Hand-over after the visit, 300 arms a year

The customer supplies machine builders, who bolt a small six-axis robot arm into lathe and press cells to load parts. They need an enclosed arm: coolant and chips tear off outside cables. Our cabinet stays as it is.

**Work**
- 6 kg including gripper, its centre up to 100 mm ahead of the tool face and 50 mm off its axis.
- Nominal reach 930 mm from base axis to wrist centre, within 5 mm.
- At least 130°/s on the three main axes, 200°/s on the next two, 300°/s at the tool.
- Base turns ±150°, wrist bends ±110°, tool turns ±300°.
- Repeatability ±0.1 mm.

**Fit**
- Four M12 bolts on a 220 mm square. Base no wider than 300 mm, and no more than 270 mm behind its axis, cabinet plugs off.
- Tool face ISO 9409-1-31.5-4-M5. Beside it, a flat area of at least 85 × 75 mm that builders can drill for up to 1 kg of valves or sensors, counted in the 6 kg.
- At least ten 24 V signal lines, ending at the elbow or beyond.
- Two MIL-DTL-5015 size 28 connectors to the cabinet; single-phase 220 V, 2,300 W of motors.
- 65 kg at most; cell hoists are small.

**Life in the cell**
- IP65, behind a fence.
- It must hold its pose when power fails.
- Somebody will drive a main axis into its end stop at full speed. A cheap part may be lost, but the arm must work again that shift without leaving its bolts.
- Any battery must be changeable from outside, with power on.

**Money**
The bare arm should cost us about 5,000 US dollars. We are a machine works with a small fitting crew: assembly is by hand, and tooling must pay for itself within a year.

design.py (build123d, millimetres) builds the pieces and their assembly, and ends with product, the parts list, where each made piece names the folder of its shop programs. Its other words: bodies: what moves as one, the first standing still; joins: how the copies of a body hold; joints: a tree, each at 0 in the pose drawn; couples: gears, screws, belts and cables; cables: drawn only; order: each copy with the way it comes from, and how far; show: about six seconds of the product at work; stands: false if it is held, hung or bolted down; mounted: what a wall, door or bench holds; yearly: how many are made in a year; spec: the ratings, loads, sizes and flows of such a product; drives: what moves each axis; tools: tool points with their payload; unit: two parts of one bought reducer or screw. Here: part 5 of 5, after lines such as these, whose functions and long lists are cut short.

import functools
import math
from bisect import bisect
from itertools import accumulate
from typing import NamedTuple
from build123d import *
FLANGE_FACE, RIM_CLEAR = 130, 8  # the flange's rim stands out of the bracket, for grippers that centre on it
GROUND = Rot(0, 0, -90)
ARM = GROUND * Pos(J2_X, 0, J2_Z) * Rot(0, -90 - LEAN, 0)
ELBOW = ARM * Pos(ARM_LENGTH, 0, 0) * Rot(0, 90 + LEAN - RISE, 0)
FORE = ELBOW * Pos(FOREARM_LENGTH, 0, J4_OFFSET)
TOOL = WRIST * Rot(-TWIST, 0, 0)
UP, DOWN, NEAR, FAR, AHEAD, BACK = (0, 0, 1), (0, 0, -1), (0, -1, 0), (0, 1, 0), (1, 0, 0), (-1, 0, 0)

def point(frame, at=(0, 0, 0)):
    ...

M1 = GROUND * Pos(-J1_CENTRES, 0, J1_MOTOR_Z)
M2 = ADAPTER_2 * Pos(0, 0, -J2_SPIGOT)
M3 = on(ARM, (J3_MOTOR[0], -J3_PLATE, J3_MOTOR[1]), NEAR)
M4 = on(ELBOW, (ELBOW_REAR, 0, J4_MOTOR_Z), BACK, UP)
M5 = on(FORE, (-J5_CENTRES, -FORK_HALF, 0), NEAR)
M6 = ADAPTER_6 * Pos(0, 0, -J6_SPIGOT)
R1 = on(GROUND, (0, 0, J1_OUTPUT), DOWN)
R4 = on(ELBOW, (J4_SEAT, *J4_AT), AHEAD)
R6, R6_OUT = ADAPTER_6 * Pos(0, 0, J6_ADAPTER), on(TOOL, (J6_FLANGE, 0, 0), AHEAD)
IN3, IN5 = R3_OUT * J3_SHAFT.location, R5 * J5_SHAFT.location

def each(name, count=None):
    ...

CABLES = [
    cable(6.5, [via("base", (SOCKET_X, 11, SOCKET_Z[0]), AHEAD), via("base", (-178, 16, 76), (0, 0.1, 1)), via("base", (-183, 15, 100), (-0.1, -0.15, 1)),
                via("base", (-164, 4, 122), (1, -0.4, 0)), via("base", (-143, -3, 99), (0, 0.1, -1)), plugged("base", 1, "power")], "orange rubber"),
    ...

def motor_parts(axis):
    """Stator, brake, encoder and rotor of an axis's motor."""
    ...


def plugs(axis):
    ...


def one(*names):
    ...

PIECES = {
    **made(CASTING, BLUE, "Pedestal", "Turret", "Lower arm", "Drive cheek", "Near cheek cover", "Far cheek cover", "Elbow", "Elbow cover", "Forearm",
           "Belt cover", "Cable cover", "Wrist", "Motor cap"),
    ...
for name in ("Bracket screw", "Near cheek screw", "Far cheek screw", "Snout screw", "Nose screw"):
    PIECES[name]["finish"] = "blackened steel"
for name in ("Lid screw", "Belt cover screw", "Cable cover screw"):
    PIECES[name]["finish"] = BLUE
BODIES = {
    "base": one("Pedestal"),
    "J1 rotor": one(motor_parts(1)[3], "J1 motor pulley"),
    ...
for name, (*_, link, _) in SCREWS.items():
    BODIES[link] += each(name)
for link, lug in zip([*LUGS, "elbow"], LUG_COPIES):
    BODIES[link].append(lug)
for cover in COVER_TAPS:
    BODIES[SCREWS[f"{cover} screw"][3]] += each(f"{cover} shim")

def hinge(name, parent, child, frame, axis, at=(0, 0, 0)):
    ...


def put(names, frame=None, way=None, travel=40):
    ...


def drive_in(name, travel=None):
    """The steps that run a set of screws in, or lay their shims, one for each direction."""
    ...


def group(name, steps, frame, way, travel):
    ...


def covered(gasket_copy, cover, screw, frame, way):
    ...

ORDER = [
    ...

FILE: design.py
    *covered("Cheek gasket-1", "Near cheek cover", "Near cheek screw", ARM, NEAR), *covered("Cheek gasket-2", "Far cheek cover", "Far cheek screw", ARM, FAR),
    put(["Rear gasket"], GROUND, BACK), *drive_in("Rear plate shim"),
    *group("rear plate", [put(["Rear plate"]), put([*each("Standoff", 4), "Earth stud"], GROUND, AHEAD), put(each("Socket gasket", 2), GROUND, BACK),
                          put(["Power socket", "Signal socket"], GROUND, BACK), *drive_in("Socket screw"),
                          put(["Cell holder gasket"], GROUND, BACK), put(["Cell holder"], GROUND, BACK, 70), put(["Cell holder nut"], GROUND, AHEAD, 70),
                          put(["Earth lug"], GROUND, AHEAD), put(["Earth nut"], GROUND, AHEAD), put(["Battery board"], GROUND, AHEAD), *drive_in("Board screw")], GROUND, BACK, 70),
    *drive_in("Rear plate screw"), put(["Encoder cell"], GROUND, BACK, 70), put(["Cell cap gasket"], GROUND, BACK), put(["Cell cap"], GROUND, BACK),
    *covered("Bottom gasket", "Bottom plate", "Bottom plate screw", GROUND, DOWN),
]

PRESSED = [("J2 motor seal", "J2 adapter"), ("J6 motor seal", "J6 adapter"), ("J1 seal", "Pedestal"), ("J4 seal", "Snout ring"), ("J5 seal", "Wrist"), ("Window cap", "Forearm"),
           ("J1 wear sleeve", "Turret"), ("J4 wear sleeve", "Forearm"), ("Bell mouth", "J4 sleeve"), ("Sleeve bearing outer ring", "Tube pulley"),
           ("Wrist bearing outer ring", "Wrist"), *[(copy, "Lower arm") for name in ("Cheek bearing outer ring", "Cheek seal", "Bridge dowel") for copy in each(name, 2)]]
PLUGGED = [("Wrist plug", "Wrist socket"), ("Wrist signal plug", "Wrist signal socket"),
           *[(plug_copy, motor_parts(axis)[k + 1]) for axis in range(1, 7) for k, plug_copy in enumerate(plugs(axis))]]
BONDED = [("Stop pin", "Pedestal"), ("J1 bumper", "Stop pin"), ("Tube guard", "Elbow")]
SEALED_FACES = [("J2 adapter", "Turret"), (motor_parts(2)[0], "J2 adapter"), ("Support stub-1", "Turret"),
                ("J2 circular spline", "Drive cheek"), ("Drive cheek", "Lower arm"), ("J3 circular spline", "Drive cheek"), ("J3 flexspline", "Elbow"), ("Support stub-2", "Elbow"),
                ("Snout ring", "Elbow"), ("J5 circular spline", "Wrist"), ("J6 adapter", "Wrist"), (motor_parts(6)[0], "J6 adapter"), ("Tool flange", "J6 circular spline")]
SEALED_THREADS = [("User socket", "Elbow"), *[(copy, wall) for wall, names in {
    "Pedestal": ("Bottom plate screw", "Rear plate screw"), "J2 adapter": ("J2 motor screw",), "J6 adapter": ("J6 motor screw",),
    "Rear plate": ("Socket screw",), "Turret": ("Lid screw", "J2 flange screw", "J2 stub screw"),
    "Elbow": ("J3 flange screw", "J3 stub screw"), "Forearm": ("J5 flange screw", "J5 stub screw")}.items() for name in names for copy in each(name)]]

product = {
    "name": "Six-axis industrial robot arm, 6 kg, 930 mm",
    "yearly": 300,
    "pieces": PIECES,
    "bodies": BODIES,
    "joins": [*[[*one(a, b), "press"] for a, b in PRESSED + PLUGGED], *[[*one(a, b), "glue"] for a, b in BONDED + SEALED_FACES + SEALED_THREADS],
              *[[f"Stub liner-{k}", f"Support stub-{k}", "snap"] for k in (1, 2)], *[[*one(copy, "Rear plate"), "weld"] for copy in ["Earth stud", *each("Standoff", 4)]]],
    "joints": [
        hinge("J1", "base", "turret", R1, DOWN), hinge("J2", "turret", "lower arm", ARM, FAR), hinge("J3", "lower arm", "elbow", ELBOW, FAR),
        hinge("J4", "elbow", "forearm", R4, UP), hinge("J5", "forearm", "wrist", FORE, FAR), hinge("J6", "wrist", "flange", R6, UP),
        hinge("J1 input", "base", "J1 input", R1, DOWN), hinge("J1 rotor", "base", "J1 rotor", M1, UP), hinge("J2 rotor", "turret", "J2 rotor", M2, DOWN),
        hinge("J3 input", "lower arm", "J3 input", IN3, DOWN), hinge("J3 rotor", "lower arm", "J3 rotor", M3, DOWN),
        hinge("J4 input", "elbow", "J4 input", R4, UP), hinge("J4 rotor", "elbow", "J4 rotor", M4, DOWN),
        hinge("J5 input", "forearm", "J5 input", IN5, DOWN), hinge("J5 rotor", "forearm", "J5 rotor", M5, DOWN), hinge("J6 rotor", "wrist", "J6 rotor", M6, UP),
    ],
    # A strain-wave unit gives its ratio plus one at the circular spline, and minus its ratio at the flexspline.
    "couples": [
        *[{"follows": f"J{axis} {part}", "drive": f"J{axis}", "ratio": ratio, "between": one(f"J{axis} wave generator", f"J{axis} {output}"), "unit": True}
          for axis, part, ratio, output in ((1, "input", -80, "flexspline"), (2, "rotor", 161, "circular spline"), (3, "input", -120, "flexspline"),
                                            (4, "input", 81, "circular spline"), (5, "input", 81, "circular spline"), (6, "rotor", 51, "circular spline"))],
        *[{"follows": f"J{axis} rotor", "drive": f"J{axis} input", "between": one(*pulleys), "belt": f"J{axis} belt-1"}
          for axis, pulleys in ((1, ("J1 motor pulley", "J1 input pulley")), (3, ("Arm pulley-1", "Arm pulley-2")), (4, ("Arm pulley-3", "Tube pulley")),
                                (5, ("Wrist pulley-1", "Wrist pulley-2")))],
    ],
    # Rated: 66 to 75% of the motor's torque times the ratio; at J6 the wrist's rating, 58%. Peak: no more than about three times that, nor the reducer's limit.
    # The speeds take 2960 to 3060 rpm at the motors, and 3970 at that of J2.
    "drives": [{"joint": f"J{axis}", "by": [motor_parts(axis)[0], motor_parts(axis)[3]], "rated": rated, "peak": peak, "speed": speed, "brake": True}
               for axis, rated, peak, speed in ((1, 215, 640, 148), (2, 265, 484, 148), (3, 105, 217, 148), (4, 34, 96, 222), (5, 17, 52, 222), (6, 9.5, 23, 360))],
    "tools": [{"on": "Tool flange-1", "at": point(TOOL, (FLANGE_FACE, 0, 0)), "payload_kg": 6}],
    # Rails, all from the cabinet. Its breaker and each servo channel's overload trip guard the motors; its two-channel stop relay opens the contactors and drops the brakes.
    #   Power socket: six servo channels, 220 V, three phases and earth each. J1 and J2 4.1 A (12.3 peak), J3 2.4 A (7.2), J4 1.5 A (4.5), J5 and J6 1.1 A (3.3),
    #     by the six power leads (0.75 mm2 to J1 and J2, 0.5 to J3, 0.3 beyond; thin-walled torsion cable). Each lead also has its brake's pair:
    #     24 V, 0.3 to 0.45 A, from the cabinet's brake relay board, on an isolated supply that feeds nothing else.
    #   Signal socket: 5 V 0.7 A and six RS-485 pairs from the servo channels, by the trunk to the battery board, and on by the six screened encoder leads;
    #     twelve user lines, 24 V 1 A, by their own lead to the socket on the elbow. The board takes the screens to the rear plate through its standoffs.
    #   Under the elbow cover: the wrist socket has the power leads of J5 and J6; the wrist signal socket their encoder leads, with the screens on its shell.
    #   Encoder cell: 3.6 V, in the rear plate's holder. Through the battery board's fuse, diode and resistor it keeps the six encoders' turn counts, 0.3 mA.
    #   Earth: from the power socket's leading contact, 1.5 mm2 to the rear plate, and to a lug on each link up to the wrist: 2.6 m, 0.03 ohm. Each motor also has its earth core.
    "cables": CABLES,
    "order": ORDER,
    "show": [{"move": {"J1": -70, "J2": 62, "J3": 8, "J5": -50}, "seconds": 1.6}, {"move": {"J2": 76, "J3": 12, "J5": -68}, "seconds": 0.6},
             {"move": {"J2": 45, "J3": -10, "J5": -15}, "seconds": 0.7}, {"move": {"J1": 100, "J3": -35, "J4": 90, "J6": 180}, "seconds": 1.7},
             {"move": {"J2": 70, "J3": 5, "J4": 0, "J5": -55, "J6": 90}, "seconds": 1}, {"move": {"J1": 0, "J2": 0, "J3": 0, "J5": 0, "J6": 0}, "seconds": 1.4}],
    "stands": False,  # it is bolted down, and works behind a fence
    "mounted": ["Pedestal-1"],
    "spec": {"grams": 55300, "ip": 65, "volts": 220, "watts": 2300, "mates": [["Tool flange-1", "PCD 31.5"], ["Pedestal-1", "holes 220"]]},
}
